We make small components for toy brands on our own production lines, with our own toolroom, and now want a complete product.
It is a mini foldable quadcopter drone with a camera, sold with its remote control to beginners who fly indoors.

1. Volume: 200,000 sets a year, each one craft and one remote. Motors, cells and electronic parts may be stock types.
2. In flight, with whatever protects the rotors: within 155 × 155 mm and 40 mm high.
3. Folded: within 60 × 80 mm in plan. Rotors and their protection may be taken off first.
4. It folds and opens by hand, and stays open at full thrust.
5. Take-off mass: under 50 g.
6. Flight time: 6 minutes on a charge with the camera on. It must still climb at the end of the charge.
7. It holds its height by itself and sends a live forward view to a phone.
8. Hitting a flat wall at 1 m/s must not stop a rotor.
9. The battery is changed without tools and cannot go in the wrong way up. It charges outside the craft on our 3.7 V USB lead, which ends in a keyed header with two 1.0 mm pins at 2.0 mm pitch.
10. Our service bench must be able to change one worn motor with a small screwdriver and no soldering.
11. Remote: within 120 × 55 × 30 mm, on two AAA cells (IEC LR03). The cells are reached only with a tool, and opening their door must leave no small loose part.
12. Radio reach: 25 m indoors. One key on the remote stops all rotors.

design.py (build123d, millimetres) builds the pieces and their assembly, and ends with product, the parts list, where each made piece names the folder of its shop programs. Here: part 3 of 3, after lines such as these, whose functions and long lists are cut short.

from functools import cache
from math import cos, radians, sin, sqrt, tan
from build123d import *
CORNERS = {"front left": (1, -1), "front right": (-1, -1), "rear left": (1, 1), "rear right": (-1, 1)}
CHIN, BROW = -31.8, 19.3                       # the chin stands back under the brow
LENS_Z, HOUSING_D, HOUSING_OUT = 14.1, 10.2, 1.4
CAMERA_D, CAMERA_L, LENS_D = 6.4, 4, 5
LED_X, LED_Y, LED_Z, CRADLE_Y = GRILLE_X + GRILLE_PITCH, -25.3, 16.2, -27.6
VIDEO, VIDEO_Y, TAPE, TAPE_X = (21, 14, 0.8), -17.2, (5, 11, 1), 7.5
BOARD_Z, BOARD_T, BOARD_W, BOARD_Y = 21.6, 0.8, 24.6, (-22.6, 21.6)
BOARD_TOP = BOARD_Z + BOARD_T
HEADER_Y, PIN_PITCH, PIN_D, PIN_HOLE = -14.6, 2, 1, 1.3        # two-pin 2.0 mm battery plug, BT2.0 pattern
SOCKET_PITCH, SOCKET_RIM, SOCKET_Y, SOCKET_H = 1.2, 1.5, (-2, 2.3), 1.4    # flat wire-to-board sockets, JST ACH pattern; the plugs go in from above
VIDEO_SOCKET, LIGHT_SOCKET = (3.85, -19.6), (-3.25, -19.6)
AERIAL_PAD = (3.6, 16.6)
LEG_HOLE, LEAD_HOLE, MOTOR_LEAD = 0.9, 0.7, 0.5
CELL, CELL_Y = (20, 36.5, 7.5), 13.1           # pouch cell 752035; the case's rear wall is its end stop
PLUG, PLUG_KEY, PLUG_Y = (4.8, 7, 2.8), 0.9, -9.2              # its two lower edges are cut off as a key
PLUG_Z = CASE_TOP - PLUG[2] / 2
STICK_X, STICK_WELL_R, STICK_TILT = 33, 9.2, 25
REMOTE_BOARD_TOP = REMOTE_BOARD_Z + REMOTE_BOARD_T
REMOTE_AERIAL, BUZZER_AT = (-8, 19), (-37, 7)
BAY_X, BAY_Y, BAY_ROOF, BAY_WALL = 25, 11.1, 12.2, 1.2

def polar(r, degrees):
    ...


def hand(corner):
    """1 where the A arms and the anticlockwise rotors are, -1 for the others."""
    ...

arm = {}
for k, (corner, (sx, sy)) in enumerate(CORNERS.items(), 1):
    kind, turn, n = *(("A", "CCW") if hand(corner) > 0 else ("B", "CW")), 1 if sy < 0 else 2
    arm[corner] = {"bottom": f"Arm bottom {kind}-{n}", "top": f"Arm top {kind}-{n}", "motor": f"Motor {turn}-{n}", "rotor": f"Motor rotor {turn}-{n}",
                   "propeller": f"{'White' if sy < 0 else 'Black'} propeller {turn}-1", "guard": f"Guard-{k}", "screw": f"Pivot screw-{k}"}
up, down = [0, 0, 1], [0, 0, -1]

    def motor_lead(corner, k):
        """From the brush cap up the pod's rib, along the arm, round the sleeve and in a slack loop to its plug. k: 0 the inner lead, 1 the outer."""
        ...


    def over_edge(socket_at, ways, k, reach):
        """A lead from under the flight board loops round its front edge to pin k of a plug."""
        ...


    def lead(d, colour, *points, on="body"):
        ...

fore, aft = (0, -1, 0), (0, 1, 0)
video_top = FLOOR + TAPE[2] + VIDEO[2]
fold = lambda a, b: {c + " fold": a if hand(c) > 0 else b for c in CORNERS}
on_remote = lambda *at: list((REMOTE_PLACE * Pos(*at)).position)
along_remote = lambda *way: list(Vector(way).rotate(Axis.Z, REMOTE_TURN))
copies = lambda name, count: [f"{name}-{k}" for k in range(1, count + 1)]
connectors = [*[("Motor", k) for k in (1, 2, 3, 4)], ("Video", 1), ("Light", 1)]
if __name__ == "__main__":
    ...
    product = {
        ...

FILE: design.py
        # Rails
        #   VBAT 3.7 V, 5 A at full throttle and 6.5 A at most: cell and its protection board, two leads, battery plug, header J1 under the flight board
        #     With the pack's 0.11 ohm, VBAT stays over 3.05 V at full throttle until the cell rests at 3.5 V, where the controller lands the craft
        #     The thermistor works on the pack's own protection board. The pack is charged outside the craft, from a USB lead that is left out
        #   VCAM 3.7 V, 0.25 A: from VBAT through Q5, by socket J2 and the video lead to the video module, which feeds the camera through its ribbon
        #   +2V8 2.8 V, 40 mA: regulator U5, for controller U1, motion sensor U2, barometer U3 and radio U4, all on the flight board
        # Motors, 0.7 A hovering, 1.15 A at full throttle, 3.7 A stalled: VBAT and the low-side switches Q1 to Q4 (5 A), by sockets J5 to J8 and two leads each through hinge, arm and pod
        #   The controller reads each motor's current at its shunt, R20 to R23: 30 mV at 1.5 A, 44 steps of its converter. It holds it there, and cuts a motor that stays there for 0.2 s.
        #   Four rotors lift 83 gf on a full cell, 72 gf at 3.7 V and 66 gf at 3.5 V. They hold 47 g at 23,500 rpm and 0.46 N mm.
        # Nose lights, 5 mA each: VBAT and Q6, by socket J4 and two leads each. Power key: SW1 wakes the controller, or sends it to sleep.
        # Remote, 3 V, 36 mA: two cells in series, their four contacts, the slide switch, reverse blocker Q2, and its board with its own radio and wire aerial
        # The stop key is on the remote: the controller then opens Q1 to Q4, as it does when the radio link is lost.
        # If its program hangs, its watchdog resets it within 0.1 s, and a pull-down resistor at each gate keeps Q1 to Q4 open.
        "cables": [
            *[{"d": MOTOR_LEAD, "finish": colour + " pvc", "through": motor_lead(c, k)} for c in CORNERS for k, colour in enumerate(("black", "white") if hand(c) > 0 else ("red", "blue"))],
            *[lead(0.5, colour, ((x, LED_Y + 4, LED_Z), aft), ((x, LED_Y + 5.6, LED_Z + 1.6), up), ((x, LED_Y + 4, LED_Z + 3.2), (-0.02 * x, -1, -0.1)), *over_edge(LIGHT_SOCKET, 4, k, 4 + 0.6 * k))
              for k, (colour, x) in enumerate(zip(("black", "red", "red", "black"), (-LED_X - 1.25, 1.25 - LED_X, LED_X - 1.25, LED_X + 1.25)))],
            *[lead(0.6, colour, ((7.5 + 0.9 * k, VIDEO_Y + 4, video_top + 1.6), up), ((5 + 0.8 * k, VIDEO_Y, 19), (-0.5, -1, 0.2)), ((VIDEO_SOCKET[0] + (k - 1) * SOCKET_PITCH, BOARD_Y[0], 19.4), fore),
                   *over_edge(VIDEO_SOCKET, 3, k, 2.6))
              for k, colour in enumerate(("yellow", "black", "red"))],
            {"d": 0.2, "finish": "orange polyimide", "through": [["body", [0, y, z], list(way)] for y, z, way in (      # flat ribbon; its slack lies in a Z over the socket
                (CHIN + CAMERA_L, LENS_Z + 2.2, aft), (VIDEO_Y - 5.5, 17.4, aft), (VIDEO_Y - 4.2, 16.6, down), (VIDEO_Y - 5.5, 15.8, fore), (VIDEO_Y - 7.2, 15.8, fore),
                (VIDEO_Y - 8, 15.1, down), (VIDEO_Y - 7.2, video_top + 0.5, aft), (VIDEO_Y - 6.5, video_top + 0.5, aft))]},
            lead(0.6, "white", ((*AERIAL_PAD, BOARD_TOP), up), ((AERIAL_PAD[0], AERIAL_PAD[1] - 3, 26.2), fore), ((AERIAL_PAD[0], AERIAL_PAD[1] - 28.5, 26.2), fore)),      # radio aerial
            lead(0.8, "grey", ((-6.5, VIDEO_Y - 0.5, video_top), (-0.5, 0.3, 1)), ((-9.6, VIDEO_Y + 4, 16), aft), ((-6.5, VIDEO_Y + 7.2, 15.05), (1, 0, 0)),
                 ((10.3, VIDEO_Y + 7.2, 15.05), (1, 0, 0))),      # Wi-Fi aerial
            lead(0.6, "white", (on_remote(*REMOTE_AERIAL, REMOTE_BOARD_TOP), up), (on_remote(REMOTE_AERIAL[0] + 3, 20.5, 18), along_remote(1, 0, 0)),
                 (on_remote(REMOTE_AERIAL[0] + 28, 21.2, 18), along_remote(1, 0, 0))),      # the remote's aerial
            *[lead(1.2, colour, ((sx * 6, CELL_Y - CELL[1] / 2 + 3.4, PLUG_Z - 0.2), (-sx, 0, 0)), ((sx * PIN_PITCH / 2, PLUG_Y + PLUG[1] / 2, PLUG_Z), fore), on="battery")
              for sx, colour in ((1, "red"), (-1, "black"))],
        ],
        "order": [
            *[{"group": c + " arm", "steps": [{"put": [a["bottom"]]}, {"put": [a["motor"], a["rotor"]], "from": up, "travel": 12}, {"put": [a["top"]], "from": up, "travel": 15}]}
              for c, a in arm.items()],
            {"group": "camera", "steps": [{"put": ["Camera housing-1"]}, {"put": ["Camera-1"], "from": aft, "travel": 6}]},
            {"group": "board", "steps": [{"put": ["Flight board-1"]}, {"put": ["Power switch-1", "Power switch stem-1"], "from": up, "travel": 5},
                                         {"put": [f"{name} socket-{k}" for name, k in connectors], "from": up, "travel": 5},
                                         {"put": ["Battery header-1"], "from": down, "travel": 5}, {"put": ["Barometer pad-1"], "from": up, "travel": 5}]},
            {"group": "battery", "steps": [{"put": ["Battery case-1"]}, {"put": ["Cell-1"], "from": up, "travel": 10}, {"put": ["Battery plug-1"], "from": up, "travel": 6},
                                           {"put": ["Battery lid-1"], "from": up, "travel": 6}]},
            {"group": "remote board", "steps": [{"put": ["Remote board-1"]}, *[{"put": [f"Stick {part}-{k}" for part in ("body", "gimbal", "lever")], "from": up, "travel": 5} for k in (1, 2)],
                                                {"put": ["Remote switch-1", "Remote switch lever-1"], "from": down, "travel": 5},
                                                {"put": copies("Cell contact", 4), "from": down, "travel": 5}]},
            {"group": "remote top", "steps": [{"put": ["Remote top shell-1"]}, {"put": ["Remote panel-1"], "from": up, "travel": 12}, {"put": ["Remote keys-1"], "from": down, "travel": 12}]},
            {"group": "remote door", "steps": [{"put": ["Remote door-1"]}, {"put": ["Retaining washer-1"], "from": up, "travel": 3}]},
            {"group": "remote", "steps": [{"put": ["Remote bottom shell-1"]}, {"put": ["@remote board"], "from": up, "travel": 14}, {"put": ["@remote top"], "from": up, "travel": 12},
                                          {"put": copies("Remote screw", 4), "from": down, "travel": 20}, {"put": copies("Thumb pad", 2), "from": up, "travel": 6},
                                          {"put": copies("Remote cell", 2), "from": down, "travel": 14},
                                          {"put": ["@remote door"], "turn": {"at": on_remote(0, BAY_Y + BAY_WALL, 0), "axis": along_remote(1, 0, 0), "angle": 20},
                                           "path": [along_remote(0, *polar(-3, 20)), [0, 0, -10]]},
                                          {"put": ["Door screw-1"], "from": down, "travel": 10}]},
            {"put": ["Lower shell-1"]},
            {"put": ["@camera"], "from": fore, "travel": 12},
            {"put": copies("Video module tape", 2), "from": up, "travel": 14},
            {"put": ["Video module-1"], "from": up, "travel": 14},      # the ribbon is plugged in before the module is stuck down
            {"put": ["Nose LED-1", "Nose LED-2"], "from": up, "travel": 12},
            {"put": ["Bay roof-1"], "from": up, "travel": 8},
            {"put": ["@board"], "from": up, "travel": 10},      # the leads of lights and video module lie forward over the nose meanwhile
            {"put": copies("Board screw", 4), "from": up, "travel": 8},
            *[{"put": [f"@{c} arm"], "from": up, "travel": 26} for c in CORNERS],
            {"put": [f"{name} plug-{k}" for name, k in connectors], "from": up, "travel": 5},
            {"put": ["Upper shell-1"], "from": up, "travel": 15},
            {"put": [a["screw"] for a in arm.values()], "from": up, "travel": 8},
            {"put": ["Tail trim-1"], "from": up, "travel": 8},
            {"put": ["Canopy-1"], "from": up, "travel": 10},
            {"put": [a["propeller"] for a in arm.values()], "from": up, "travel": 8},
            {"put": [a["guard"] for a in arm.values()], "from": down, "travel": 34},
            {"put": ["@battery"], "from": aft, "travel": 48},
            {"put": ["@remote"], "from": up, "travel": 30},
        ],
        "show": [{"move": fold(60, 0), "seconds": 0.8}, {"move": fold(0, 0), "seconds": 0.6}, {"move": fold(0, 60), "seconds": 0.8}, {"move": fold(0, 0), "seconds": 0.6},
                 {"move": {"power key": 2.8}, "seconds": 0.2}, {"move": {"power key": 0}, "seconds": 0.2}, {"light": True, "seconds": 0.3},
                 {"move": {"throttle": STICK_TILT}, "seconds": 0.3}, {"move": {c + " rotor": 8 * 360 for c in CORNERS}, "seconds": 3, "steady": True}],
        "spec": {"grams": 47, "volts": 3.7, "watts": 11.4, "run_hours": 0.1},
    }
